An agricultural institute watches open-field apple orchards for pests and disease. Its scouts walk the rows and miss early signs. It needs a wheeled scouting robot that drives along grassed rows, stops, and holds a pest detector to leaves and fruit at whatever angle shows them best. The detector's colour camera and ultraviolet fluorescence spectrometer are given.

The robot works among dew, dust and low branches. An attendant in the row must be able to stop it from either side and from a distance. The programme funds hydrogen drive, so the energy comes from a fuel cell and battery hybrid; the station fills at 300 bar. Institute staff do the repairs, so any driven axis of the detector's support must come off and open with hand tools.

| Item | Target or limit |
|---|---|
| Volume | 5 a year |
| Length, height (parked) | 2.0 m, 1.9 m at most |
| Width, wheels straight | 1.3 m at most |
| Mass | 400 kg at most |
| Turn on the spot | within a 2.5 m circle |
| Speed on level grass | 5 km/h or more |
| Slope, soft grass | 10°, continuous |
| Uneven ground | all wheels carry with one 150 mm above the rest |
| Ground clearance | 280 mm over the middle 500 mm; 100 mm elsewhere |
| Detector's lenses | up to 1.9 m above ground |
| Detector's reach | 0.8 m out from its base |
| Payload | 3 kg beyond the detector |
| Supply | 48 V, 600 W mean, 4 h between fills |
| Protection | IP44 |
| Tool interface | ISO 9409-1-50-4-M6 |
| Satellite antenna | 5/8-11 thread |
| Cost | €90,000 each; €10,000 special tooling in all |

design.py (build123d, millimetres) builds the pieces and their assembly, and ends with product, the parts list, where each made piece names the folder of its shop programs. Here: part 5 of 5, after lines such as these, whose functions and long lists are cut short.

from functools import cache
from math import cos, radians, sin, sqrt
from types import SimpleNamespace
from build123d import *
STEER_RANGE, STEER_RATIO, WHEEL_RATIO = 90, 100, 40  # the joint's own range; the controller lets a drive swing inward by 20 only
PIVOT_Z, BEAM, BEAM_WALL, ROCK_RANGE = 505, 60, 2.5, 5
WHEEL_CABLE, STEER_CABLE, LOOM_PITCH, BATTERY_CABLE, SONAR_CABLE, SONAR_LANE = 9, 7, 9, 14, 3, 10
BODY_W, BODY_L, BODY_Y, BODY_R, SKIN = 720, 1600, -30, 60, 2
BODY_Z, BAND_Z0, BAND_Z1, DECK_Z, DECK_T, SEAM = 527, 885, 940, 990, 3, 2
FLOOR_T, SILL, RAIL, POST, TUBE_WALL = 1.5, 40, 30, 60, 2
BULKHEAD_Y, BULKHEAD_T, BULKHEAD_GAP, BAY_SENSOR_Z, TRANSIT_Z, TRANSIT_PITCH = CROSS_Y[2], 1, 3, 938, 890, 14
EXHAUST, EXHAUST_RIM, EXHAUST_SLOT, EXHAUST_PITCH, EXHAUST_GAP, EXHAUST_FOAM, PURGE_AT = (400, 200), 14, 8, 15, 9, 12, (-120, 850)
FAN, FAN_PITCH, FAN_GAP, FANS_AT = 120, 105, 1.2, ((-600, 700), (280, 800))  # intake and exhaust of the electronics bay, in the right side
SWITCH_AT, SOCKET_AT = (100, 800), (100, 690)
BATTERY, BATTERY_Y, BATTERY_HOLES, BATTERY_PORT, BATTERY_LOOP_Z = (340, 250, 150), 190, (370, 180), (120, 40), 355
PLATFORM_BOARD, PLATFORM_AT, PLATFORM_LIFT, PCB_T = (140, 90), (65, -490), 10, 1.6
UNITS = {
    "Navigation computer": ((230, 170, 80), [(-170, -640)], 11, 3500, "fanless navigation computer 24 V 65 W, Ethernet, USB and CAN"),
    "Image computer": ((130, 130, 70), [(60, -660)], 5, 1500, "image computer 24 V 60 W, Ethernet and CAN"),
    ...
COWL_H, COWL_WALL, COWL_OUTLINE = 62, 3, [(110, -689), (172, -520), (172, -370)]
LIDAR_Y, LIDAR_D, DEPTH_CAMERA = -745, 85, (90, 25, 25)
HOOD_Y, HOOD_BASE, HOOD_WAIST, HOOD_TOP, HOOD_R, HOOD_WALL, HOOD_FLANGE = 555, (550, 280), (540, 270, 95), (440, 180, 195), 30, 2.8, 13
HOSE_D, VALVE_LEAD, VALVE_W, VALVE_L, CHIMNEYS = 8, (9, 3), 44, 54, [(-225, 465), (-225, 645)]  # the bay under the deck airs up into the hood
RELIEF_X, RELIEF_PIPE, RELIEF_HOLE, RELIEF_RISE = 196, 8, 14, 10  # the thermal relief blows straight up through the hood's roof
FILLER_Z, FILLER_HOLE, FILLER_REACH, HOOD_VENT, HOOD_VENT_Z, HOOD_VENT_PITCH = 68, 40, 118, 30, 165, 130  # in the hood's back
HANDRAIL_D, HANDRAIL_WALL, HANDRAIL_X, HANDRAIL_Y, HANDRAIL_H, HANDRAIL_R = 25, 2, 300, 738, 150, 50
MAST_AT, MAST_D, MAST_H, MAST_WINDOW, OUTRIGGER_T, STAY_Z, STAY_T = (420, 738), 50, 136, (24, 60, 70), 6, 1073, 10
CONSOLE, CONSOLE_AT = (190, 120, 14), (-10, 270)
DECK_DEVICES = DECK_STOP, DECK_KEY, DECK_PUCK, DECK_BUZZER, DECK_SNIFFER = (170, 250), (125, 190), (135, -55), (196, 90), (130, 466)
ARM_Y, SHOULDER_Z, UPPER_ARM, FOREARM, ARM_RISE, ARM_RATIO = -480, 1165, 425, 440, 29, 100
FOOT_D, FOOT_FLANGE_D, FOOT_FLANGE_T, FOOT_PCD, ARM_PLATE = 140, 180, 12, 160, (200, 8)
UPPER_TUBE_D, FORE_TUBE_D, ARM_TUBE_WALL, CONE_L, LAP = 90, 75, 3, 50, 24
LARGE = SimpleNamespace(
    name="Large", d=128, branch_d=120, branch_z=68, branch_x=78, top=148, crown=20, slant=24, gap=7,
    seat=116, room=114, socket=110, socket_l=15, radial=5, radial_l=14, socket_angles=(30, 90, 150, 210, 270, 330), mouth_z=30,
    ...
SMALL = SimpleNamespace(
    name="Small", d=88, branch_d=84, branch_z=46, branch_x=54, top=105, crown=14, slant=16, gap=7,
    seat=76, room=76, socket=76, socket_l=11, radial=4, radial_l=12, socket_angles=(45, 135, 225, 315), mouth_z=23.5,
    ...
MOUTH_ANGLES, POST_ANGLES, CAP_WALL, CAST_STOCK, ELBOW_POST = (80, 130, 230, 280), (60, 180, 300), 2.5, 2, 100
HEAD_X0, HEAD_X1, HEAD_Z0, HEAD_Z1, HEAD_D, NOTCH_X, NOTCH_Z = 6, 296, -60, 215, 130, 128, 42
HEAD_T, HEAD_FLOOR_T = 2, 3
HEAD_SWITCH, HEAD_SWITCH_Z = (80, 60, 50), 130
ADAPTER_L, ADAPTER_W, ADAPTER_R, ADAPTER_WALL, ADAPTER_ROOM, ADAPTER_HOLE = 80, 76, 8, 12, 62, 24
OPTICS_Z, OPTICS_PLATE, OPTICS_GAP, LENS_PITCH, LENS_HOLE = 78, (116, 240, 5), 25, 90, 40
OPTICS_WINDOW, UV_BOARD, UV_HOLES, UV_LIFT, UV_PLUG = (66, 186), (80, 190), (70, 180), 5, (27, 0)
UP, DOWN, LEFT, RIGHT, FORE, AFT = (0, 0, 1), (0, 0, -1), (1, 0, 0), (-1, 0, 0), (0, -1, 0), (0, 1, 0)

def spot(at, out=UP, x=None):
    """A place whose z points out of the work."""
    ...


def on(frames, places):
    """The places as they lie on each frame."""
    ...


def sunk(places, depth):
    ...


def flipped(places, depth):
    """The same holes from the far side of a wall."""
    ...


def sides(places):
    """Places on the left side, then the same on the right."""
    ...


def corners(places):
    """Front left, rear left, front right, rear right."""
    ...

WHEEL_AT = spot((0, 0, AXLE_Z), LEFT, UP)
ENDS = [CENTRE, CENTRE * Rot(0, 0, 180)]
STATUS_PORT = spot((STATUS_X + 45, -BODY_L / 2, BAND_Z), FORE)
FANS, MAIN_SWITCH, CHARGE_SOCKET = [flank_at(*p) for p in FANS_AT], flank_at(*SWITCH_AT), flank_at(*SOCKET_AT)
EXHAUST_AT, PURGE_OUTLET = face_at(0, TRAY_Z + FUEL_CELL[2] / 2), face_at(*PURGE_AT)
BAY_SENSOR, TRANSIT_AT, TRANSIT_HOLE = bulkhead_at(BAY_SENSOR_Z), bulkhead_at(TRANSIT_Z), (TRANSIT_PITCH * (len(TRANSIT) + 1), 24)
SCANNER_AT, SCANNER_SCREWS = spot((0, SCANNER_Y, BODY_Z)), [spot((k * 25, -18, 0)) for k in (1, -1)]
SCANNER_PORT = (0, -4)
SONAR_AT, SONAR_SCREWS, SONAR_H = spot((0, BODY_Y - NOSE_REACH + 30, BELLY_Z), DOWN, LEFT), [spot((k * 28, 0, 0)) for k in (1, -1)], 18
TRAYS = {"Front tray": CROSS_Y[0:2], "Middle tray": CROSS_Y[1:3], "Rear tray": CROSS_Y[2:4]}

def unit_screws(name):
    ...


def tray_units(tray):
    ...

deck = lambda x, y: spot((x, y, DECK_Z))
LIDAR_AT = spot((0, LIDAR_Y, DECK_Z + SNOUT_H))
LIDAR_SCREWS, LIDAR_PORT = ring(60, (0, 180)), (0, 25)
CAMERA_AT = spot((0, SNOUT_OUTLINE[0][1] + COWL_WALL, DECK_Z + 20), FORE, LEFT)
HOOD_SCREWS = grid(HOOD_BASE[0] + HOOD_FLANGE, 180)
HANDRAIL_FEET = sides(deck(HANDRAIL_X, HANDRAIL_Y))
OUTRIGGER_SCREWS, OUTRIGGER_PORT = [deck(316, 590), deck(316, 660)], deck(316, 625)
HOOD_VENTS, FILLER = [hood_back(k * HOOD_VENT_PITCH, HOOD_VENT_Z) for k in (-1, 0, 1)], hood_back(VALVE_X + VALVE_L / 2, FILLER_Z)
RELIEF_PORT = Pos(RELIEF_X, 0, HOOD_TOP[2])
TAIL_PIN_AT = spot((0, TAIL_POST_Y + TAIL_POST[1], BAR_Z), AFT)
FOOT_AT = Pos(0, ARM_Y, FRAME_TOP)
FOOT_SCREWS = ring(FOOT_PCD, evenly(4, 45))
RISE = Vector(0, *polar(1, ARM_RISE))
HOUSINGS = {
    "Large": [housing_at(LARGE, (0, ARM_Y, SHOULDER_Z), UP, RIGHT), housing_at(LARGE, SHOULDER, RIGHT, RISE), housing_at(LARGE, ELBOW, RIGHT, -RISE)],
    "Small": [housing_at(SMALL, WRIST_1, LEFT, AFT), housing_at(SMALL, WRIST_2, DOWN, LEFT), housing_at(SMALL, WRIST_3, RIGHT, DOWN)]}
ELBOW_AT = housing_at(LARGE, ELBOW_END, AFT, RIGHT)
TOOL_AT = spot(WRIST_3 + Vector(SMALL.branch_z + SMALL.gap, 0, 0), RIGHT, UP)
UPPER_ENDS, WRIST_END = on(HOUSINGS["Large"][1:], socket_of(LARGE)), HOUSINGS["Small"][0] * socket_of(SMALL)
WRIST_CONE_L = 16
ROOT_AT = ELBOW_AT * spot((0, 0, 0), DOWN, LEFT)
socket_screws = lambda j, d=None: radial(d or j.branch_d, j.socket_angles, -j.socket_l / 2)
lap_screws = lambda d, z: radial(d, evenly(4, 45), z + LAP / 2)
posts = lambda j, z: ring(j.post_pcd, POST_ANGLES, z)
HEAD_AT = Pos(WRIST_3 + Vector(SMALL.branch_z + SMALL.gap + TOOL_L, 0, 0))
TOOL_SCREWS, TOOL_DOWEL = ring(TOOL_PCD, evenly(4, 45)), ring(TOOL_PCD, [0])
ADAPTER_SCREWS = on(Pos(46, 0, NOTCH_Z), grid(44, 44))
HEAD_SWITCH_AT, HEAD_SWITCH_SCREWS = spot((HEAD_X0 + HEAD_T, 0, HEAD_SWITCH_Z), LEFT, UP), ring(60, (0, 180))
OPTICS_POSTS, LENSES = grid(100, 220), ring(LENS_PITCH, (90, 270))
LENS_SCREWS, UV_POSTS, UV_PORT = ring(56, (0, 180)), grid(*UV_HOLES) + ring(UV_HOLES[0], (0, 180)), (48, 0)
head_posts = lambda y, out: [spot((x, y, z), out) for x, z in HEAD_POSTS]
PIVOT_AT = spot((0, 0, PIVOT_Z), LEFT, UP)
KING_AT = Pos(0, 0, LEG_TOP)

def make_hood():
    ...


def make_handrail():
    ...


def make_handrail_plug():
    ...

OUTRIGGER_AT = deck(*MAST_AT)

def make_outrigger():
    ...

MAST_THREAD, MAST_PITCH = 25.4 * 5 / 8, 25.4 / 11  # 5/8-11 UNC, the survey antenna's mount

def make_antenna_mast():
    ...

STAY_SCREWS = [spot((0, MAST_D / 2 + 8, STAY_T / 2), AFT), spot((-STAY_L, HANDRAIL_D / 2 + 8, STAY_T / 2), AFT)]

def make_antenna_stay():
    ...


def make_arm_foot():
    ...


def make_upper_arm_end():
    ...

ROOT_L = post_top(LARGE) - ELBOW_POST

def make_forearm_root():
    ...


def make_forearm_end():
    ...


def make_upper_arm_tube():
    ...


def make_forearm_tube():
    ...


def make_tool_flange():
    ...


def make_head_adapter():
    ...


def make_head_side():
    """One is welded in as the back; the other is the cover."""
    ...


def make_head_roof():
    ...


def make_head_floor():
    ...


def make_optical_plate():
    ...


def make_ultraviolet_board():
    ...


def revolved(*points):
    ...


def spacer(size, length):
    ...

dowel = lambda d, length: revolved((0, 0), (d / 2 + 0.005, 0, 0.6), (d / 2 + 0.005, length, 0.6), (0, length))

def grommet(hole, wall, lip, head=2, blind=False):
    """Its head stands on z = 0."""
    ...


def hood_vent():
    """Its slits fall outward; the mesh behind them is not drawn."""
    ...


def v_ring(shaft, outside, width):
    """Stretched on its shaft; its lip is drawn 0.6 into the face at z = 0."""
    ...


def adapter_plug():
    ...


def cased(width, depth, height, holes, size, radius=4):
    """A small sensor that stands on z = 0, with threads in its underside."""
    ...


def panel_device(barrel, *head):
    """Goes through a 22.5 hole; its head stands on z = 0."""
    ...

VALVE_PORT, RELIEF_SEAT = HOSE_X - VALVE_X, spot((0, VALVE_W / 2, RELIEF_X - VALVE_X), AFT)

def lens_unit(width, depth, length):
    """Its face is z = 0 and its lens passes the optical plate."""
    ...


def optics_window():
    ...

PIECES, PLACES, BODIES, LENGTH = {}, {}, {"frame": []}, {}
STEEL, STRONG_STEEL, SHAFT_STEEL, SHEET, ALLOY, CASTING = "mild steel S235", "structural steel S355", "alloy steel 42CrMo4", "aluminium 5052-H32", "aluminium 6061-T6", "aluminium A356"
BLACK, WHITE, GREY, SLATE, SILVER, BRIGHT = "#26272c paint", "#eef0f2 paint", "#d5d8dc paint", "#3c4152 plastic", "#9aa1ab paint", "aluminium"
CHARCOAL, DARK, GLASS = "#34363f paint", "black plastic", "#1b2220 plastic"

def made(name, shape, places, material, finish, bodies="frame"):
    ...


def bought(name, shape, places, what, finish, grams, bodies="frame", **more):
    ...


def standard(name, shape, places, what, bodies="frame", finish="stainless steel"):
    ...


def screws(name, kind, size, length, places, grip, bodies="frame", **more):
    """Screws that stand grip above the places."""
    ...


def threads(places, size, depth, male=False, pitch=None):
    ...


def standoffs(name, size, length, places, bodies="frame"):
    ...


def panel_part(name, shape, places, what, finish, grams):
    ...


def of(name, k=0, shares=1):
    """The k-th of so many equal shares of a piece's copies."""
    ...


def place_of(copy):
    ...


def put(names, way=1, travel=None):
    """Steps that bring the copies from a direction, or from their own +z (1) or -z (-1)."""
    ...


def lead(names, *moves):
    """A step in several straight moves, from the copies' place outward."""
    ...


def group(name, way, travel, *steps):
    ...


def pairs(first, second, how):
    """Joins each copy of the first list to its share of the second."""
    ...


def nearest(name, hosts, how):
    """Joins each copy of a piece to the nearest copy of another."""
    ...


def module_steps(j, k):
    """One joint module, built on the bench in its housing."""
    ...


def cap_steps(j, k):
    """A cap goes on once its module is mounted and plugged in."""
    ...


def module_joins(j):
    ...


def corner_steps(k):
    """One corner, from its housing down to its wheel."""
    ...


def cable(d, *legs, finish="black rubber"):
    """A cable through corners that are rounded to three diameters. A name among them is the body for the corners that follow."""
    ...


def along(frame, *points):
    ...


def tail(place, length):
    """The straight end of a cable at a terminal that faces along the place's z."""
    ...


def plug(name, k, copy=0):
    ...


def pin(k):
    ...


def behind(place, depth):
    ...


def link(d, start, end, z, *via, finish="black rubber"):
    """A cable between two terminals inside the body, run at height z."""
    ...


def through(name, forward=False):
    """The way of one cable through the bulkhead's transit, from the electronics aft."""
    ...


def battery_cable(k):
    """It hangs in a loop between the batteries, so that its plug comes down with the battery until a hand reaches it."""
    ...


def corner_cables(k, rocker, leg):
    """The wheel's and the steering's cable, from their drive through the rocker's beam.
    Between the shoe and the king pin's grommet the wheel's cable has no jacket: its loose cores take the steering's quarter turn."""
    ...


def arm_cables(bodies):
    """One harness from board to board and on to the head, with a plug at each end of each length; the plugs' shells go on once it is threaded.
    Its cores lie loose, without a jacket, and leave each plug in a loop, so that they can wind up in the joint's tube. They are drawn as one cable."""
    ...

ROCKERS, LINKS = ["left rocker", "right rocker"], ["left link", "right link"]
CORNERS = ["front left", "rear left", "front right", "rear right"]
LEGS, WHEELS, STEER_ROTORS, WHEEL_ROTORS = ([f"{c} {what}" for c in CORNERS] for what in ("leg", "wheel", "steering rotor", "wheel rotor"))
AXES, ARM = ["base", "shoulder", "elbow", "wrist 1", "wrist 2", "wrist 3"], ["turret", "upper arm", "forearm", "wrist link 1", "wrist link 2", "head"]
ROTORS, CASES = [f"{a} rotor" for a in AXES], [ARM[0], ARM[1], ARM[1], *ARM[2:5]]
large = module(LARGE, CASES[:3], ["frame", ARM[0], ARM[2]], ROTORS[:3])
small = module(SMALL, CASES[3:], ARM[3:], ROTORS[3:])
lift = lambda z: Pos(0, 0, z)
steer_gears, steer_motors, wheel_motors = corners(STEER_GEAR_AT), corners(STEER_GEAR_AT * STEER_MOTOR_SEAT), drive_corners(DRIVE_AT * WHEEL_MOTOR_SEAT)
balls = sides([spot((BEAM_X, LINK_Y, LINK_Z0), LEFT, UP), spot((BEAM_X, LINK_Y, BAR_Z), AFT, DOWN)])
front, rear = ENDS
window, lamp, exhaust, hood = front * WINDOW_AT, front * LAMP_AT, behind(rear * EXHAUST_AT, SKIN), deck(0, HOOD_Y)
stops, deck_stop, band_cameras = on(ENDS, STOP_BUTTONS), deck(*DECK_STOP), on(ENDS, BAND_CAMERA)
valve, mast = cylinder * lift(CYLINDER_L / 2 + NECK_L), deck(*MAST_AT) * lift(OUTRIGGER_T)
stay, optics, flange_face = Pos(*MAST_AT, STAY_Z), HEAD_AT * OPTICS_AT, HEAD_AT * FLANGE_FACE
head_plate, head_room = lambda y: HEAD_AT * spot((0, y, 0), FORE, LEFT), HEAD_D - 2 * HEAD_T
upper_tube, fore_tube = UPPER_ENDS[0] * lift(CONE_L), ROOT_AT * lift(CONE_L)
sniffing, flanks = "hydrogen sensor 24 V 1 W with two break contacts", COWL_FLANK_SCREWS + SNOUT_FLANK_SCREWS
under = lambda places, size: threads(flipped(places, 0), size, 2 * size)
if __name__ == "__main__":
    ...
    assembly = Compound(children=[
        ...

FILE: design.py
        *panel_part("Hydrogen sensor", panel_device(16, (14, 0), (14, 70, 3), (6, 70), (6, 150, 2), (0, 150)), deck(*DECK_SNIFFER), sniffing + ", long probe", "stainless steel", 130),  # Hydrogen sensor
        *made("Hood", make_hood(), hood, "ASA", "#eef0f2 plastic"),  # Hood
        *bought("Hood vent", hood_vent(), on(hood, HOOD_VENTS), "snap-in louvre vent with 0.8 mesh, for a 30 hole", "#eef0f2 rubber", 6, material="TPE"),  # Hood vent
        *bought("Filler cap", grommet(FILLER_HOLE, HOOD_WALL, 4, 4, blind=True), hood * FILLER, "rubber filler cap with pull tab and tether, for a 40 hole", "black rubber", 16, material="rubber EPDM"),  # Filler cap
        *bought("Relief grommet", grommet(RELIEF_HOLE, HOOD_WALL, (RELIEF_HOLE - RELIEF_PIPE) / 2), hood * RELIEF_PORT, "silicone grommet for a 14 hole", "#eef0f2 rubber", 1, material="silicone"),  # Relief grommet
        *screws("Hood screw", "ISO7380", 4, 12, on(deck(0, HOOD_Y), HOOD_SCREWS), HOOD_WALL),  # Hood screw
        *made("Handrail", make_handrail(), deck(0, HANDRAIL_Y), STEEL, WHITE),  # Handrail
        *made("Handrail plug", make_handrail_plug(), HANDRAIL_FEET, STEEL, WHITE),  # Handrail plug
        *screws("Handrail screw", "ISO4762", 8, 45, flipped(HANDRAIL_FEET, 0), DECK_T + RAIL),  # Handrail screw
        *made("Outrigger", make_outrigger(), OUTRIGGER_AT, SHEET, WHITE),  # Outrigger
        *screws("Outrigger screw", "ISO7380", 5, 16, OUTRIGGER_SCREWS, OUTRIGGER_T),  # Outrigger screw
        *bought("Antenna grommet", grommet(14, OUTRIGGER_T + DECK_T, 3), OUTRIGGER_PORT * lift(OUTRIGGER_T), "rubber grommet for a 14 hole", "black rubber", 2, material="rubber EPDM"),  # Antenna grommet
        *made("Antenna mast", make_antenna_mast(), mast, ALLOY, GREY),  # Antenna mast
        *screws("Mast screw", "ISO4762", 8, 20, flipped(mast, 0), OUTRIGGER_T),  # Mast screw
        *made("Antenna stay", make_antenna_stay(), stay, SHEET, WHITE),  # Antenna stay
        *screws("Stay screw", "ISO4026", 5, 8, on(stay, STAY_SCREWS), 0),  # Stay screw
        *bought("Satellite antenna", revolved((MAST_THREAD / 2, 0), (32, 0), (36, 10), (75, 14), (75, 24), (66, 34), (40, 43), (0, 46), (0, 20), (MAST_THREAD / 2, 20)), mast * lift(MAST_H), "GNSS survey antenna 5 V, 5/8-11 mount", "white plastic", 450, threads=threads(spot((0, 0, 0), DOWN), MAST_THREAD, 20, pitch=MAST_PITCH)),  # Satellite antenna
        # Arm
        *made("Arm foot", make_arm_foot(), FOOT_AT, ALLOY, WHITE),  # Arm foot
        *screws("Foot screw", "ISO4762", 8, 20, on(FOOT_AT, FOOT_SCREWS), FOOT_FLANGE_T),  # Foot screw
        *bought("Foot seal", v_ring(FOOT_D, FOOT_D + 10, 5), spot((0, ARM_Y, DECK_Z + COWL_H), DOWN), "V-ring seal 140, silicone", "#d5d8dc rubber", 13, material="silicone"),  # Foot seal
        *made("Upper arm end", make_upper_arm_end(), UPPER_ENDS, ALLOY, GREY, ARM[1]),  # Upper arm end
        *made("Upper arm tube", make_upper_arm_tube(), upper_tube, ALLOY, SILVER, ARM[1]),  # Upper arm tube
        *screws("Upper end screw", "ISO10642", LARGE.radial, LARGE.radial_l, on(UPPER_ENDS, socket_screws(LARGE)), 0, ARM[1]),  # Upper end screw
        *screws("Upper lap screw", "ISO10642", 4, 10, on(UPPER_ENDS, lap_screws(UPPER_TUBE_D, CONE_L)), 0, ARM[1]),  # Upper lap screw
        *made("Forearm root", make_forearm_root(), ROOT_AT, ALLOY, SILVER, ARM[2]),  # Forearm root
        *made("Forearm tube", make_forearm_tube(), fore_tube, ALLOY, SILVER, ARM[2]),  # Forearm tube
        *made("Forearm end", make_forearm_end(), WRIST_END, ALLOY, SILVER, ARM[2]),  # Forearm end
        *screws("Fore end screw", "ISO10642", SMALL.radial, SMALL.radial_l, on(WRIST_END, socket_screws(SMALL)), 0, ARM[2]),  # Fore end screw
        *screws("Fore lap screw", "ISO10642", 4, 10, on(ROOT_AT, lap_screws(FORE_TUBE_D, CONE_L)) + on(WRIST_END, lap_screws(FORE_TUBE_D, WRIST_CONE_L)), 0, ARM[2]),  # Fore lap screw
        *standoffs("Elbow post", 3, ELBOW_POST, on(ELBOW_AT, posts(LARGE, ROOT_L)), ARM[2]),  # Elbow post
        *made("Tool flange", make_tool_flange(), TOOL_AT, ALLOY, GREY, "head"),  # Tool flange
        *large["housing"],  # Large housing
        *large["cap"],  # Large cap
        *large["motor case"],  # Large motor case
        *large["end plate"],  # Large end plate
        *large["rotor shaft"],  # Large rotor shaft
        *large["output flange"],  # Large output flange
        *large["bearing sleeve"],  # Large bearing sleeve
        *large["presser ring"],  # Large presser ring
        *large["cable tube"],  # Large cable tube
        *large["driver board"],  # Large driver board
        *large["circular spline"],  # Large circular spline
        *large["flexspline"],  # Large flexspline
        *large["wave generator"],  # Large wave generator
        *large["roller inner"],  # Large roller inner
        *large["roller outer"],  # Large roller outer
        *large["stator"],  # Large stator
        *large["rotor"],  # Large rotor
        *large["bearing inner"],  # Large bearing inner
        *large["bearing outer"],  # Large bearing outer
        *large["brake"],  # Large brake
        *large["brake hub"],  # Large brake hub
        *large["read head"],  # Large read head
        *large["motor ring"],  # Large motor ring
        *large["output ring"],  # Large output ring
        *large["seal"],  # Large seal
        *large["cap seal"],  # Large cap seal
        *large["tube bush"],  # Large tube bush
        *large["lead sleeve"],  # Large lead sleeve
        *large["gear screw"],  # Large gear screw
        *large["output screw"],  # Large output screw
        *large["sleeve screw"],  # Large sleeve screw
        *large["presser screw"],  # Large presser screw
        *large["ring screw"],  # Large ring screw
        *large["mouth screw"],  # Large mouth screw
        *large["socket screw"],  # Large socket screw
        *large["brake screw"],  # Large brake screw
        *large["plate screw"],  # Large plate screw
        *large["cap screw"],  # Large cap screw
        *large["board post"],  # Large board post
        *large["cap post"],  # Large cap post
        *small["housing"],  # Small housing
        *small["cap"],  # Small cap
        *small["motor case"],  # Small motor case
        *small["end plate"],  # Small end plate
        *small["rotor shaft"],  # Small rotor shaft
        *small["output flange"],  # Small output flange
        *small["bearing sleeve"],  # Small bearing sleeve
        *small["presser ring"],  # Small presser ring
        *small["cable tube"],  # Small cable tube
        *small["driver board"],  # Small driver board
        *small["circular spline"],  # Small circular spline
        *small["flexspline"],  # Small flexspline
        *small["wave generator"],  # Small wave generator
        *small["roller inner"],  # Small roller inner
        *small["roller outer"],  # Small roller outer
        *small["stator"],  # Small stator
        *small["rotor"],  # Small rotor
        *small["bearing inner"],  # Small bearing inner
        *small["bearing outer"],  # Small bearing outer
        *small["brake"],  # Small brake
        *small["brake hub"],  # Small brake hub
        *small["read head"],  # Small read head
        *small["motor ring"],  # Small motor ring
        *small["output ring"],  # Small output ring
        *small["seal"],  # Small seal
        *small["cap seal"],  # Small cap seal
        *small["tube bush"],  # Small tube bush
        *small["lead sleeve"],  # Small lead sleeve
        *small["gear screw"],  # Small gear screw
        *small["output screw"],  # Small output screw
        *small["sleeve screw"],  # Small sleeve screw
        *small["presser screw"],  # Small presser screw
        *small["ring screw"],  # Small ring screw
        *small["mouth screw"],  # Small mouth screw
        *small["socket screw"],  # Small socket screw
        *small["brake screw"],  # Small brake screw
        *small["plate screw"],  # Small plate screw
        *small["cap screw"],  # Small cap screw
        *small["board post"],  # Small board post
        *small["cap post"],  # Small cap post
        # Detector head
        *made("Head adapter", make_head_adapter(), HEAD_AT, ALLOY, BLACK, "head"),  # Head adapter
        *screws("Tool screw", "ISO4762", 6, 25, on(flange_face, TOOL_SCREWS), ADAPTER_WALL, "head"),  # Tool screw
        *standard("Tool dowel", dowel(6, 16), sunk(on(flange_face, TOOL_DOWEL), 8), "ISO2338 6x16", "head"),  # Tool dowel
        *bought("Adapter plug", adapter_plug(), flange_face * lift(ADAPTER_L), "ribbed square tube plug 62", "black rubber", 30, "head", material="TPE"),  # Adapter plug
        *made("Head side", make_head_side(), [head_plate(HEAD_D / 2), head_plate(HEAD_T - HEAD_D / 2)], SHEET, CHARCOAL, "head"),  # Head side
        *made("Head roof", make_head_roof(), HEAD_AT, SHEET, CHARCOAL, "head"),  # Head roof
        *made("Head floor", make_head_floor(), HEAD_AT, SHEET, CHARCOAL, "head"),  # Head floor
        *screws("Adapter screw", "ISO4762", 5, 12, on(HEAD_AT, ADAPTER_SCREWS), HEAD_FLOOR_T, "head"),  # Adapter screw
        *bought("Head switch", cased(*HEAD_SWITCH, HEAD_SWITCH_SCREWS, 4), HEAD_AT * HEAD_SWITCH_AT, "Ethernet switch with single-pair uplink and DC-DC converter 48 V to 24 V 40 W", "#4a4e57 paint", 150, "head", threads=under(HEAD_SWITCH_SCREWS, 4)),  # Head switch
        *screws("Head switch screw", "ISO7380", 4, 8, flipped(on(HEAD_AT * HEAD_SWITCH_AT, HEAD_SWITCH_SCREWS), 0), HEAD_T, "head"),  # Head switch screw
        *bought("Head post", spacer(4, head_room), on(HEAD_AT, head_posts(head_room / 2, FORE)), f"hexagon spacer M4 x {head_room}, tapped at both ends", BRIGHT, 14, "head", threads=threads([lift(head_room), spot((0, 0, 0), DOWN)], 4, 10)),  # Head post
        *screws("Head screw", "ISO7380", 4, 10, on(HEAD_AT, head_posts(HEAD_D / 2, AFT) + head_posts(-HEAD_D / 2, FORE)), 0, "head"),  # Head screw
        *bought("Head window", optics_window(), optics * lift(OPTICS_GAP), "fused silica window 80 x 200 x 3", GLASS, 105, "head", material="glass"),  # Head window
        *made("Optical plate", make_optical_plate(), optics, SHEET, BLACK, "head"),  # Optical plate
        *bought("Optics grommet", grommet(12, OPTICS_PLATE[2], 2.5), optics * Pos(*UV_PORT), "rubber grommet for a 12 hole", "black rubber", 1, "head", material="rubber EPDM"),  # Optics grommet
        *standoffs("Optics post", 4, OPTICS_GAP, on(optics, OPTICS_POSTS), "head"),  # Optics post
        *screws("Optics screw", "ISO7380", 4, 10, on(optics, OPTICS_POSTS), OPTICS_GAP + HEAD_T, "head"),  # Optics screw
        *bought("Colour camera", lens_unit(66, 50, 60), optics * LENSES[0] * lift(-OPTICS_PLATE[2]), "colour camera 20 MP with lens, Ethernet, 24 V 5 W", DARK, 420, "head", threads=threads(LENS_SCREWS, 3, 8)),  # Colour camera
        *bought("Spectrometer", lens_unit(80, 70, 120), optics * LENSES[1] * lift(-OPTICS_PLATE[2]), "imaging fluorescence spectrometer with lens, Ethernet, 24 V 6 W", DARK, 1300, "head", threads=threads(LENS_SCREWS, 3, 8)),  # Spectrometer
        *screws("Lens screw", "ISO7380", 3, 10, on(optics, on(LENSES, LENS_SCREWS)), 0, "head"),  # Lens screw
        *standoffs("Ultraviolet post", 3, UV_LIFT, on(optics, UV_POSTS), "head"),  # Ultraviolet post
        *made("Ultraviolet board", make_ultraviolet_board(), optics * lift(UV_LIFT), "FR4", "green plastic", "head"),  # Ultraviolet board
        *screws("Ultraviolet screw", "ISO4762", 3, 5, on(optics, UV_POSTS), UV_LIFT + PCB_T, "head"),  # Ultraviolet screw
    ])

    def hinge(name, parent, child, place, limits=None, axis=None, **more):
        return {"name": name, "type": "hinge", "on": parent, "moves": child, "at": tuple(place.position), "axis": axis or tuple(Plane(place).z_dir), **({"range": limits} if limits else {}), **more}

    joints = [hinge(r, "frame", r, PIVOT_AT, [-ROCK_RANGE, ROCK_RANGE] if r == ROCKERS[0] else None, holds_by="load") for r in ROCKERS]
    joints += [hinge("differential", "frame", "differential bar", TAIL_PIN_AT)]
    joints += [{"name": name, "type": "ball", "on": rocker, "moves": name, "at": tuple(ball.position), "axis": UP} for name, rocker, ball in zip(LINKS, ROCKERS, balls[::2])]
    drives, couples = [], []
    for k, c in enumerate(CORNERS):
        rocker, n = ROCKERS[k // 2], k + 1
        joints += [hinge(f"{c} steering", rocker, LEGS[k], corners(KING_AT)[k], [-STEER_RANGE, STEER_RANGE]), hinge(WHEELS[k], LEGS[k], WHEELS[k], corners(WHEEL_AT)[k], axis=LEFT),
                   hinge(STEER_ROTORS[k], rocker, STEER_ROTORS[k], steer_motors[k]), hinge(WHEEL_ROTORS[k], LEGS[k], WHEEL_ROTORS[k], wheel_motors[k])]
        couples += [{"follows": STEER_ROTORS[k], "drive": f"{c} steering", "ratio": STEER_RATIO, "between": [f"Steering gear input-{n}", f"Steering gear output-{n}"], "unit": True},
                    {"follows": WHEEL_ROTORS[k], "drive": WHEELS[k], "ratio": WHEEL_RATIO, "between": [f"Wheel gear input-{n}", f"Wheel gear output-{n}"], "unit": True}]
        # steering: 0.95 N m x 100 x 0.75; wheel: 1.9 N m x 40 x 0.86, and 3000 rpm give 1.57 m/s
        drives += [{"joint": f"{c} steering", "by": [f"Steering motor-{n}", f"Steering motor shaft-{n}"], "rated": 70, "peak": 140, "speed": 90, "brake": True},
                   {"joint": WHEELS[k], "by": [f"Wheel motor-{n}", f"Wheel motor shaft-{n}"], "rated": 65, "peak": 130, "speed": 450, "brake": True}]
    fold, swung_out = 180 - ARM_RISE, {"wrist 3": {"after": {"wrist 2": -90}}}  # the head passes the forearm only when it points away from it
    ranges = {"shoulder": [-180, 180], "elbow": [-165 - fold, 165 - fold]}  # these are the joints' own; the controller keeps the arm off the deck and off itself
    for k, (axis, parent, child) in enumerate(zip(AXES, ["frame", *ARM], ARM)):
        j, n = (LARGE, SMALL)[k // 3], k % 3 + 1
        at = HOUSINGS[j.name][n - 1]
        joints += [hinge(axis, parent, child, at, ranges.get(axis, [-360, 360]), (UP, LEFT, LEFT, LEFT, UP, LEFT)[k], **swung_out.get(axis, {})), hinge(ROTORS[k], CASES[k], ROTORS[k], at)]
        couples += [{"follows": ROTORS[k], "drive": axis, "ratio": ARM_RATIO * (1, -1, 1, -1, 1, 1)[k], "between": [f"{j.name} wave generator-{n}", f"{j.name} flexspline-{n}"], "unit": True}]
        # The motors hold 2.6 or 0.45 N m x 100 x 0.7 for good, at 2200 or 3000 rpm. The reducers bear 151 and 34 N m as their mean, and 233 and 57 at peak. The lesser of each is rated.
        # The output bearings bear tilting moments of 740 and 290 N m.
        drives += [{"joint": axis, "by": [f"{j.name} stator-{n}", f"{j.name} rotor-{n}"], "rated": (151, 31)[k // 3], "peak": (233, 57)[k // 3], "speed": (130, 180)[k // 3], "brake": True}]

    # Welds are MIG fillets on steel and TIG on aluminium. Glue is retaining compound on seats, epoxy in the arm's laps, polyurethane on panes and light strips, and the seals' own tape.
    # Every screw and nut is set with thread locker, and lids, covers, console, tail post and the bulkhead's bearer are bedded on sealant; neither is drawn
    # The hood's bead of sealant stops short at two places of its back edge, where it drains
    welds = [("Sill", "Floor"), ("Cross tube", "Floor"), ("Cross tube", ["Sill-1"]), ("Cross tube", ["Sill-2"]), ("Post", "Sill"), ("Post", "Top rail"), ("Deck bearer", ["Top rail-1"]), ("Deck bearer", ["Top rail-2"]),
             ("Bulkhead", ["Cross tube-3"]), ("Bulkhead", ["Deck bearer-4"]), ("Arm plate", of("Deck bearer")[1:3]), ("Tail post", of("Deck bearer")[4:]), ("Rail block", of("Deck bearer")[4:]), ("Axle hanger", "Floor"), ("Axle hanger", "Cross axle"), ("Belly", "Floor"), ("Nose plate", "Belly"), ("Tail plate", "Belly"),
             ("Nose plate", "Floor"), ("Tail plate", "Floor"), ("Shoe neck", "Rocker beam"), ("Shoe", "Shoe neck"), ("Shoe cap", "Shoe"), ("Pivot cheek", "Rocker beam"), ("Pivot sleeve", "Pivot cheek"), ("Pivot sleeve", "Rocker beam"),
             ("Stop tab", "Rocker beam"), ("Link lug", of("Shoe")[1::2]), ("Leg duct", "Leg"), ("Slot guard", "Leg"), ("Shoe doubler", "Shoe"), ("Deck skirt", "Deck"), ("Handrail plug", "Handrail"), ("Head roof", ["Head side-1"]), ("Head floor", ["Head side-1"]), ("Head roof", "Head floor")]
    presses = [("Pivot bush", "Pivot sleeve"), ("Bar bush", "Differential bar"), ("Shoe dowel", of("Left corner housing") + of("Right corner housing")), ("Slewing inner ring", "King pin"), ("King pin seal", "Bearing retainer"),
               ("Leg dowel", "King pin"), ("King pin grommet", "King pin"), ("Pivot seal", ["Pivot cap-1", "Cross axle-1", "Pivot cap-2", "Cross axle-1"]), ("Hub outer ring", "Hub carrier"), ("Hub inner ring", "Wheel axle"), ("Hub seal", "Hub carrier"), ("Tyre", "Rim half"), ("Cover insert", ["Cowl-1", "Cowl-1", "Sensor nose-1"]),
               ("Flank insert", ["Cowl-1", "Cowl-1", "Sensor nose-1"]), ("Relief cap", "Relief pipe"), ("Tyre valve", of("Rim half")[::2]), ("Tool dowel", "Head adapter"), ("Adapter plug", "Head adapter"), ("Foot seal", "Arm foot")]
    flank_panels = ["Side panel-1", "Right side panel-1"]
    glued = [("Steering encoder ring", "King pin"), ("Window pane", "Window bezel"), ("Status light", "Status lamp"), ("Head window", "Head roof"), ("Seam seal", "Band"), ("Skirt seal", "Band"), ("Skirt shim", "Deck skirt"),
             ("Vent filter", flank_panels), ("Bulkhead seal", "Bulkhead"), ("Exhaust collar", "Rear panel"), ("Exhaust mat", "Rear panel"),
             ("Strap liner", "Cylinder strap"), ("Cable bush", of("Left corner housing") + of("Right corner housing")), ("Upper arm end", "Upper arm tube"), ("Forearm root", "Forearm tube"), ("Forearm end", "Forearm tube")]
    entries = ["Loom grommet", "Front battery grommet", "Rear battery grommet"]
    snaps = [*[(name, "Floor") for name in entries], ("Tray grommet", "Middle tray"), ("Beam grommet", "Rocker beam"), ("Beam plug", "Rocker beam"), ("Antenna grommet", "Deck"), ("Deck grommet", "Deck"), ("Shoe plug", "Shoe"), ("Optics grommet", "Optical plate"),
             ("Cable transit", "Bulkhead"), ("Hose grommet", "Deck"), ("Hood vent", "Hood"), ("Filler cap", "Hood"), ("Relief grommet", "Hood")]
    frame_nuts = {"Post nut": "Post", "Sill nut": "Sill", "Rail nut": "Top rail", "Tray nut": "Cross tube", "Sensor nut": "Belly", "Hatch nut": "Belly"}
    joins = [join for lot, how in ((welds, "weld"), (presses, "press"), (glued, "glue"), (snaps, "snap")) for a, b in lot for join in pairs(a, b, how)]
    joins += [join for name, host in (frame_nuts | {"Band nut": "Band", "Hood nut": "Deck", "Deck nut": "Deck"}).items() for join in nearest(name, host, "crimp")]
    ear_trays = [next(t for t in TRAYS if name in tray_units(t)) for name in UNITS for _ in unit_screws(name)]
    joins += pairs("Unit nut", [f"{t}-1" for t in ear_trays], "crimp") + pairs("Relief pipe", "Hydrogen valve", "crimp")
    joins += module_joins(LARGE) + module_joins(SMALL)

    nuts = of("Panel nut")
    order = [
        *put("Floor"), *put("Cross tube", UP), *put("Sill", UP), *put("Post", UP), *put("Bulkhead", UP, 430), *put("Top rail", UP), *put("Deck bearer", UP), *put("Arm plate", UP), *put(["Tail post", "Rail block"], AFT),
        *group("axle", DOWN, 80, put("Cross axle"), put("Axle hanger", DOWN, 80)), *put("Belly", DOWN, 80), *put("Nose plate", FORE, 150), *put("Tail plate", AFT, 150),
        *put(list(frame_nuts)), *put(entries, UP, 15), *put("Cable transit", 1, 15), *put("Bay sensor", 1, 25), *put(nuts[9], 1, 20), *put("Ground scanner", FORE, 120), *put("Scanner screw"), *put("Ground sensor", DOWN), *put("Sensor screw")]
    for side, out in enumerate((Vector(LEFT), Vector(RIGHT))):
        own = lambda name: of(name, side, 2)
        ends = lambda name: put(own(name)[0], FORE) + put(own(name)[1], AFT)
        hung = [group(f"{CORNERS[k]} corner", out, 40, corner_steps(k)) + put(of("Shoe bolt", k, 4), 1, 80) + put(of("Shoe plug", k, 4), 1, 10) for k in (2 * side, 2 * side + 1)]
        shoes = [group(f"shoe {k + 1}", way, 43, put(of("Shoe", k, 4)), *[put(doubler, end, 60) for doubler, end in zip(of("Shoe doubler", k, 4), (FORE, AFT))]) for k, way in ((2 * side, FORE), (2 * side + 1, AFT))]
        outer_seal, inner_seal = own("Pivot seal")
        order += put(inner_seal, out, 100)
        order += group(ROCKERS[side], out, 100, put(own("Rocker beam")), put(own("Pivot sleeve"), out, 100), put(own("Pivot cheek"), -out), put(own("Stop tab"), DOWN),
                       ends("Shoe neck"), *shoes, ends("Shoe cap"), put(own("Link lug"), UP), put(own("Pivot bush"), 1, 30), put(own("Grease nipple") + own("Beam plug"), 1, 20), put(own("Buffer")), put(own("Buffer screw")), put(own("Beam grommet"), 1, 12), *hung)
        order += group(f"pivot cap {side + 1}", out, 40, put(own("Pivot cap")), put(outer_seal, -out, 10)) + put(own("Pivot screw"))
    for k in range(2):
        own = lambda name: of(name, k, 2)
        order += group(f"battery {k + 1}", DOWN, 200, put(own("Battery hatch")), put(own("Battery"), UP), put(own("Battery screw")), put(own("Battery nut"), UP, 15)) + put(own("Hatch screw"))

    for name, slide in (("Middle tray", -1250), ("Front tray", -500), ("Rear tray", 500)):
        k, own = list(TRAYS).index(name), lambda piece: [copy for copy, t in zip(of(piece), ear_trays) if t == name]
        steps = put(name) + put(own("Unit nut")) + put(tray_units(name), UP) + put(own("Unit screw"))
        if name == "Front tray":
            steps += put("Platform post") + put("Platform board") + put("Platform screw")
        if name == "Middle tray":
            steps += put("Tray grommet", UP, 15)
        order += [{"group": name.lower(), "steps": steps}] + lead(f"@{name.lower()}", (0, 0, 10), (0, slide, 0))
        for first, shift in ((0, 60), (1, -60)):
            order += lead(of("Tray screw", k, 3)[first::2], (0, 0, 280), (0, shift, 0), (0, 0, 200))
    order += [
        *group("front panel", FORE, 150, put("Front panel"), group("window", FORE, 30, put("Window bezel"), put("Window pane", AFT)), put("Bezel screw"), put("Display", AFT), put("Display screw"),
               put("Lamp bar", AFT), put("Lamp bezel", FORE), put("Lamp screw")),
        *put(of("Wing screw", 0, 2))]
    fittings = put("Fan gasket", LEFT) + put("Fan", LEFT) + put("Fan screw") + put(["Main switch", "Charge socket"], 1, 60) + put(nuts[6:8], 1, 60)
    for k, out in enumerate((Vector(LEFT), Vector(RIGHT))):
        order += put(of("Bulkhead seal", k, 2), out, 20) + [{"group": f"side {k + 1}", "steps": put(flank_panels[k]) + put(of("Vent filter", k, 2)) + fittings * k}]
        order += lead(f"@side {k + 1}", out * 15, (0, 0, 45), out * 60, (0, 0, 450))
    for k, way in enumerate((FORE, AFT)):
        order += group(f"band {k + 1}", way, 850, put(of("Band", k, 2)), put(of("Band nut", k, 2)), put(of("Seam seal", k, 2), DOWN, 10), put(of("Skirt seal", k, 2), UP, 10))
    order += put("Side screw") + put("Band screw")
    for k, way in enumerate(((1, -1, 0), (-1, -1, 0), (-1, 1, 0), (1, 1, 0))):
        order += put(of("Status lamp", k, 4), way) + put(of("Status light", k, 4), way) + put(of("Stop button", k, 4) + of("Stop mushroom", k, 4), 1, 60)
        order += lead(nuts[k], (-60 * way[0], 0, 0), (0, -40 * way[1], 0), (0, 0, 150))
    order += [
        *put("Status screw"), *put("Band camera", 1, 50), *lead(nuts[4], (0, 42, 0), (0, 0, 150)), *lead(nuts[5], (0, -42, 0), (70, 0, 0), (0, 0, 150)), *put("Arm foot", UP), *put("Foot screw"),
        *group("deck", UP, 150, put("Deck"), put("Deck skirt", DOWN), put("Skirt shim", -1, 10), put(["Hood nut", "Deck nut"]), put(["Deck grommet", "Hose grommet"], UP, 15), put(["Deck stop button", "Deck stop mushroom"], UP, 60), put(["Key switch", "Radio antenna", "Buzzer", "Hydrogen sensor"], UP, 60), put(nuts[10:], 1, 60), put("Console", UP),
               group("cowl", UP, 30, put("Cowl"), put(of("Cover insert")[:4], 1, 15)),
               group("sensor nose", UP, 30, put("Sensor nose"), put(of("Cover insert")[4:], 1, 15), put("Depth camera", DOWN), put("Camera screw"), put(["Lidar base", "Lidar window", "Lidar cooler"], UP), put("Lidar screw")),
               put("Deck screw"), put("Flank insert", 1, 15), put("Flank screw"), put("Cylinder saddle", UP), put("Neck saddle", UP), put("Neck screw"), group("hydrogen", UP, 100, put("Hydrogen cylinder"), put("Hydrogen valve", 1, 25)), put("Strap liner", UP, 100), put("Cylinder strap", UP, 100), put("Saddle screw"),
               put("Relief pipe", UP, 20), group("hood", UP, 220, put("Hood"), put(["Hood vent", "Filler cap", "Relief grommet"], 1, 15)), put("Hood screw"), put("Relief cap", UP, 10),
               group("outrigger", UP, 20, put("Outrigger"), put("Antenna mast", UP), put("Mast screw")), put("Outrigger screw"), put("Antenna grommet", UP, 15)),
        *put("Skirt screw"), *put("Foot seal", UP, 60),
        *group("handrail", UP, 120, put("Handrail"), put("Handrail plug", DOWN, 25), put("Antenna stay", DOWN, 110)), *lead(of("Handrail screw"), (0, 0, -200), (0, 150, 0)), *put("Stay screw", 1, 12), *put("Satellite antenna", UP, 25),
        *group("rear panel", AFT, 150, put("Rear panel"), put("Exhaust collar", FORE), put("Exhaust mat", FORE), put("Purge outlet", 1, 30), put(nuts[8], 1, 30)), *put(of("Wing screw", 1, 2))]
    order += group("differential bar", AFT, 100, put("Differential bar"), put("Bar bush", 1, 15), put("Differential pin", FORE), put("Bar washer")) + put("Bar screw")
    for side, name in enumerate(LINKS):
        eyes, eye_balls = of("Rod end", side, 2), of("Rod end ball", side, 2)
        ends = [group(f"{name} end {n + 1}", way, 40, put([eyes[n], eye_balls[n]]), put(of("Link nut", side, 2)[n], -1, 35)) for n, way in enumerate((DOWN, UP))]
        order += group(name, AFT, 60, put(of("Link rod", side, 2)), *ends) + put(of("Link screw", side, 2))
    joint_on = lambda j, k, way: group(f"{AXES[k + 3 * (j is SMALL)]} module", way, 30, module_steps(j, k))
    heading = lambda copy: Plane(place_of(copy)).z_dir
    shoulder_screws = [step for copy in of("Large socket screw", 1, 3) for step in lead(copy, heading(copy) * (LARGE.radial_l + 3), (0, 200 if heading(copy).Y > 0 else -200, 0))]
    order += [
        *joint_on(LARGE, 0, UP), *put(of("Large socket screw", 0, 3)), *cap_steps(LARGE, 0), *joint_on(LARGE, 1, RIGHT), *shoulder_screws, *cap_steps(LARGE, 1),
        *group("upper arm tube", RISE, 30, put("Upper arm tube"), put("Upper arm end", -1), put("Upper lap screw")), *put(of("Upper end screw", 0, 2)), *joint_on(LARGE, 2, RISE), *put(of("Upper end screw", 1, 2)), *cap_steps(LARGE, 2),
        *group("forearm", LEFT, 30, put("Forearm tube"), put(["Forearm root", "Forearm end"], -1), put("Fore lap screw"), put("Elbow post"), put("Large housing-4", 1, 150), put(of("Large mouth screw", 3, 4))),
        *put(of("Large socket screw", 2, 3)), *cap_steps(LARGE, 3),
        *group("wrist", FORE, 30, module_steps(SMALL, 0), joint_on(SMALL, 1, RIGHT), put(of("Small socket screw", 0, 3)), joint_on(SMALL, 2, UP), put(of("Small socket screw", 1, 3)),
               put("Tool flange", LEFT, 25), put(of("Small socket screw", 2, 3)), cap_steps(SMALL, 1), cap_steps(SMALL, 2)), *put("Fore end screw"), *cap_steps(SMALL, 0),
        *group("adapter", LEFT, 20, put("Head adapter"), put("Tool dowel", RIGHT, 15)), *put("Tool screw"), *put("Adapter plug", 1, 15),
        *group("head case", UP, 120, put("Head side-1"), put("Head floor", FORE), put("Head roof", FORE), put("Head window", RIGHT, 20)), *put("Adapter screw"),
        *put("Head switch", FORE, 110), *put("Head switch screw"), *put("Head post"), *put(of("Head screw", 0, 2)),
        *group("optics", FORE, 140, put("Optical plate"), put("Optics grommet", 1, 12), put(["Colour camera", "Spectrometer"], -1), put("Lens screw"), put("Ultraviolet post"), put("Ultraviolet board", 1, 25), put("Ultraviolet screw"), put("Optics post")),
        *put("Optics screw"), *put("Head side-2", FORE), *put(of("Head screw", 1, 2))]

    # Both batteries, the fuel cell's charger (20 A) and the charging socket meet on their own fuses ahead of the main switch, so that nothing behind it stays live. Switched off, the hydrogen valve shuts.
    # Behind the switch, the distribution block feeds the auxiliary converter (10 A) and, through two contactors in series, the drive block. A relay precharges the drives across the second contactor.
    # The drive block feeds four servo drives (wheel 16 A rated and 32 A peak, steering 8 A and 16 A, each with encoder and brake on one hybrid cable), the brake chopper and the arm.
    # The arm draws 12 A in work and 25 A at peak; its controller shares these 1200 W among the six axes.
    # All loads together take 118 A rated and 227 A at peak; the batteries give 120 A, and 240 A for 10 s, which the 150 A fuse and the 200 A switch, contactors and blocks bear.
    # The arm's harness holds 48 V (2.5 mm2 up to the elbow, then 1 mm2, in FEP), CAN and one pair for the head's Ethernet. Each board drives its motor and brake, and reads both encoders.
    # In the head, a switch gives camera and spectrometer 24 V and Ethernet; the camera feeds and flashes the ultraviolet board.
    # 24 V rail, 20 A, from the auxiliary converter: computers, router, receiver, safety relay, display, console and the platform board.
    # The platform board switches lamp bar, status lights, fans and buzzer, and reads key switch, the hood's hydrogen sensor and the ground sensor.
    # The lidar hangs on the router, the scanner's data on the image computer; display, console, depth and band cameras on the navigation computer.
    # The safety relay opens on five stop buttons and both hydrogen sensors in one two-channel loop, on the radio stop, and on the scanner's field. It then takes torque and brake current from each servo drive,
    # drops both contactors, whose mirror contacts it checks, and withdraws the fuel cell's enable. The cell's controller holds the hydrogen valve open only while it is enabled and its fans run.
    # Fuse, switch, contactors and the return are on single cores of 35 mm2; every other cable holds all the cores of its circuit.
    # The image computer's CAN and Ethernet pair join the arm's harness at its plug. Plugs are not drawn, nor the 120 ohm that ends that bus in the last one
    fuse, bus, rail, aux, nav, relay, cell = (lambda k, name=name: plug(name, k) for name in ("Main fuse", "Distribution block", "Drive block", "Auxiliary block", "Navigation computer", "Safety relay", "Fuel cell"))
    red, signal = dict(finish="red plastic"), dict(finish="grey plastic")
    stop_backs, under_deck, contactor = [behind(s, 50) for s in stops], lambda at, depth: behind(deck(*at), depth), lambda n, k: plug("Contactor", k, n)
    main_switch, deck_back, sniffer, bay_sensor = behind(MAIN_SWITCH, 50), under_deck(DECK_STOP, 50), under_deck(DECK_SNIFFER, 16), behind(BAY_SENSOR, 16)
    scanner, puck_back = SCANNER_AT * Pos(*SCANNER_PORT), under_deck(DECK_PUCK, 16)
    cables = [battery_cable(k) for k in range(2)]
    cables += [
        link(11, fuse(1), main_switch * Pos(-6, 0), SWITCH_AT[1], **red), link(11, main_switch * Pos(6, 0), bus(0), SWITCH_AT[1], **red), link(11, fuse(4), bus(4), 740),
        link(11, bus(1), contactor(0, 0), 720, **red), link(11, contactor(0, 2), contactor(1, 0), 710, **red), link(11, contactor(1, 2), rail(4), 730, **red), link(11, bus(3), rail(3), 765),
        link(4, contactor(0, 3), plug("Precharge relay", 0), 690, **red), link(4, plug("Precharge relay", 1), rail(5), 675, **red), link(8, rail(2), plug("Brake chopper", 0), 700, **red),
        link(4, plug("Image computer", 4), rail(6) * Pos(0, 5.5), 800, **signal),
        link(7, bus(2), plug("Auxiliary converter", 0), 790, **red), link(7, plug("Auxiliary converter", 1), aux(8), 700, **red),
        link(7, fuse(3), plug("Charge converter", 0), 770, **red), link(7, plug("Charge converter", 1), cell(3), TRANSIT_Z, *through("power"), **red),
        link(7, behind(CHARGE_SOCKET, 35), fuse(2), SOCKET_AT[1], **red),
        *[link(8, rail(n), plug("Servo drive", 0, k), 730 + 8 * k, **red) for k, n in enumerate((8, 7, 0, 1))],
        *[link(4, relay(n), plug("Servo drive", 5, k), 715 + 5 * k, **signal) for k, n in enumerate((11, 12, 1, 0))],
        link(4, plug("Servo drive", 2, 2), plug("Servo drive", 1, 3), 690, **signal), link(4, plug("Servo drive", 2, 3), plug("Servo drive", 1, 1), 665, **signal),
        link(4, plug("Servo drive", 2, 1), plug("Radio stop", 3), 690, **signal), link(4, plug("Radio stop", 2), plug("Servo drive", 1, 0), 690, **signal),
        link(4, nav(8), plug("Servo drive", 1, 2), 720, **signal), link(4, plug("Servo drive", 2, 0), pin(13), 670, **signal),
        *[link(5, aux(k), end, 705 + 6 * k, **red) for k, end in enumerate((nav(0), relay(2), plug("Image computer", 0), plug("Router", 0), plug("Satellite receiver", 0), pin(7)))],
        link(5, aux(6), behind(window * lift(-SKIN), 28), 760, **red), link(5, aux(7), under_deck(CONSOLE_AT, 0) * Pos(3, 0), 850, **red),
        link(4, nav(9), behind(window * Pos(-30, 0, -SKIN), 28), 790, **signal), link(4, nav(10), under_deck(CONSOLE_AT, 0) * Pos(-3, 0), 830, **signal),
        link(5, plug("Router", 1), nav(7), 750, **signal), link(5, plug("Router", 2), plug("Image computer", 1), 690, **signal), link(4, plug("Satellite receiver", 1), nav(6), 765, **signal),
        link(4, plug("Inertial sensor", 0), nav(5), 775, **signal), link(4, nav(4), cell(1), TRANSIT_Z, *through("data"), **signal),
        link(6, plug("Router", 3), behind(LIDAR_AT * Pos(*LIDAR_PORT), 0), 880), link(3, plug("Router", 4), puck_back * Pos(4, 0), 900), link(3, plug("Radio stop", 1), puck_back * Pos(-4, 0), 900),
        link(4, nav(1), behind(band_cameras[0], 40), 880), link(4, nav(2), behind(band_cameras[1], 40), TRANSIT_Z, *through("camera")),
        cable(4, tail(nav(3), 240), (10, LIDAR_Y + LIDAR_PORT[1], 900), (10, LIDAR_Y + LIDAR_PORT[1], CAMERA_AT.position.Z), along(CAMERA_AT, (10, 0, -DEPTH_CAMERA[2]))),
        link(4, plug("Image computer", 3), scanner * Pos(3, 0), 690), link(4, relay(3), scanner * Pos(-3, 0), 810, **signal),
        cable(SONAR_CABLE, tail(SONAR_AT, -60), [(BATTERY_PORT[0] + SONAR_LANE, y, z) for y, z in ((-400, 512), (-BATTERY_PORT[1], 512), (-BATTERY_PORT[1], 665))], tail(pin(12), 82)[::-1]),
        cable(4, along(mast, (-40, -24, MAST_H + 12), (-40, -24, 30)), along(OUTRIGGER_PORT, (0, 0, 34), (0, 0, -60)), through("antenna", True), (300, -600, 930), tail(plug("Satellite receiver", 2), 250)[::-1]),
        link(4, pin(3), behind(lamp * Pos(120, 0), SKIN + 36), 640, (155, -560), (155, -740), **red), link(3, pin(4), under_deck(DECK_BUZZER, 40), 820, **red), link(3, pin(5), under_deck(DECK_KEY, 45), 810, **signal),
        link(3, pin(6), sniffer, TRANSIT_Z, *through("sensor"), **signal), *[link(3, pin(8 + k), behind(f * Pos(50, 0), SKIN + FAN_GAP + 25), f.position.Z + 40, **red) for k, f in enumerate(FANS)],
        *[link(3, pin(n), behind(port, -3), TRANSIT_Z, *way, **red) for n, port, way in zip((1, 0, 10, 11), on(ENDS, sides(STATUS_PORT)), ([], [], through("right lamp"), through("left lamp")))],
        link(4, relay(4), stop_backs[1], 890, **signal), link(4, stop_backs[1] * Pos(5, 0), stop_backs[0], 912, **signal), link(4, stop_backs[0] * Pos(5, 0), deck_back, 900, **signal),
        link(4, deck_back * Pos(5, 0), sniffer * Pos(5, 0), TRANSIT_Z, *through("stop loop in"), **signal), link(4, sniffer * Pos(-5, 0), stop_backs[3], 912, **signal),
        link(4, stop_backs[3] * Pos(5, 0), stop_backs[2], 912, **signal), link(4, stop_backs[2] * Pos(5, 0), bay_sensor * Pos(-5, 0), TRANSIT_Z, *through("stop loop out", True), (-60, 300, 938), **signal),
        link(4, bay_sensor * Pos(5, 0), relay(6), BAY_SENSOR_Z, **signal), link(4, relay(10), plug("Radio stop", 0), 790, **signal),
        link(4, relay(5), contactor(0, 1), 780, **red), link(4, relay(8), contactor(1, 1), 780, **red), link(4, relay(9), plug("Precharge relay", 2), 775, **red),
        link(4, relay(7), cell(2), TRANSIT_Z, *through("enable"), **red),
        link(VALVE_LEAD[1], cell(4), valve * spot((-VALVE_LEAD[0], -VALVE_W / 2, VALVE_PORT), FORE), 930, **red),
        link(HOSE_D, valve * spot((0, -36, VALVE_PORT), FORE), cell(5), 870, finish="stainless steel"),  # the hydrogen hose
        link(6, cell(0), behind(rear * PURGE_OUTLET, 16), PURGE_AT[1], finish="white plastic"),  # the purge hose
        *[c for k in range(4) for c in corner_cables(k, ROCKERS[k // 2], LEGS[k])], *arm_cables(ARM)]

    steer = lambda *angles: {f"{c} steering": a for c, a in zip(CORNERS, angles)}
    product = {
        "name": "Orchard pest scouting robot",
        "yearly": 5,
        "pieces": PIECES,
        "bodies": {body: names if body != "frame" else [] for body, names in BODIES.items()},
        "joins": joins,
        "joints": joints,
        "loops": [{"between": [name, "differential bar"], "type": "ball", "at": tuple(ball.position), "axis": UP} for name, ball in zip(LINKS, balls[1::2])],
        "stops": [{"joint": ROCKERS[0], "at": angle, "between": [f"Buffer-{n}", "Floor-1"]} for n, angle in ((1, -ROCK_RANGE), (2, ROCK_RANGE))],
        "couples": couples,
        "drives": drives,
        "tools": [{"on": "Head adapter-1", "at": tuple(along(HEAD_AT, (ADAPTER_L, 0, 0))[0]), "payload_kg": 3}],  # beyond the 5 kg of the head as drawn, 8 kg in all; an estimate
        "rolls": {"along": FORE, "wheels": [[wheel, f"Tyre-{k + 1}"] for k, wheel in enumerate(WHEELS)]},
        "cables": cables,
        "order": order,
        "show": [
            {"move": {"roll": 900, "shoulder": 45, "elbow": -55, "wrist 1": 10}, "seconds": 1.6},
            {"move": {"base": 35, "wrist 2": -35, "wrist 3": 20}, "seconds": 1.1},
            {"light": True, "seconds": 0.5},
            {"move": {"base": -30, "shoulder": 70, "elbow": -115, "wrist 1": 45, "wrist 2": 30, "wrist 3": -15}, "seconds": 1.4},
            {"move": dict.fromkeys(AXES, 0), "seconds": 1.5},
            {"move": steer(-52, 52, 52, -52), "seconds": 0.8},
            {"move": steer(-90, 90, 90, -90), "seconds": 1.1}],
        "spec": {"grams": 300000, "volts": 48, "watts": 600, "ip": 44, "mates": [["Tool flange-1", "PCD 50"]]},
    }
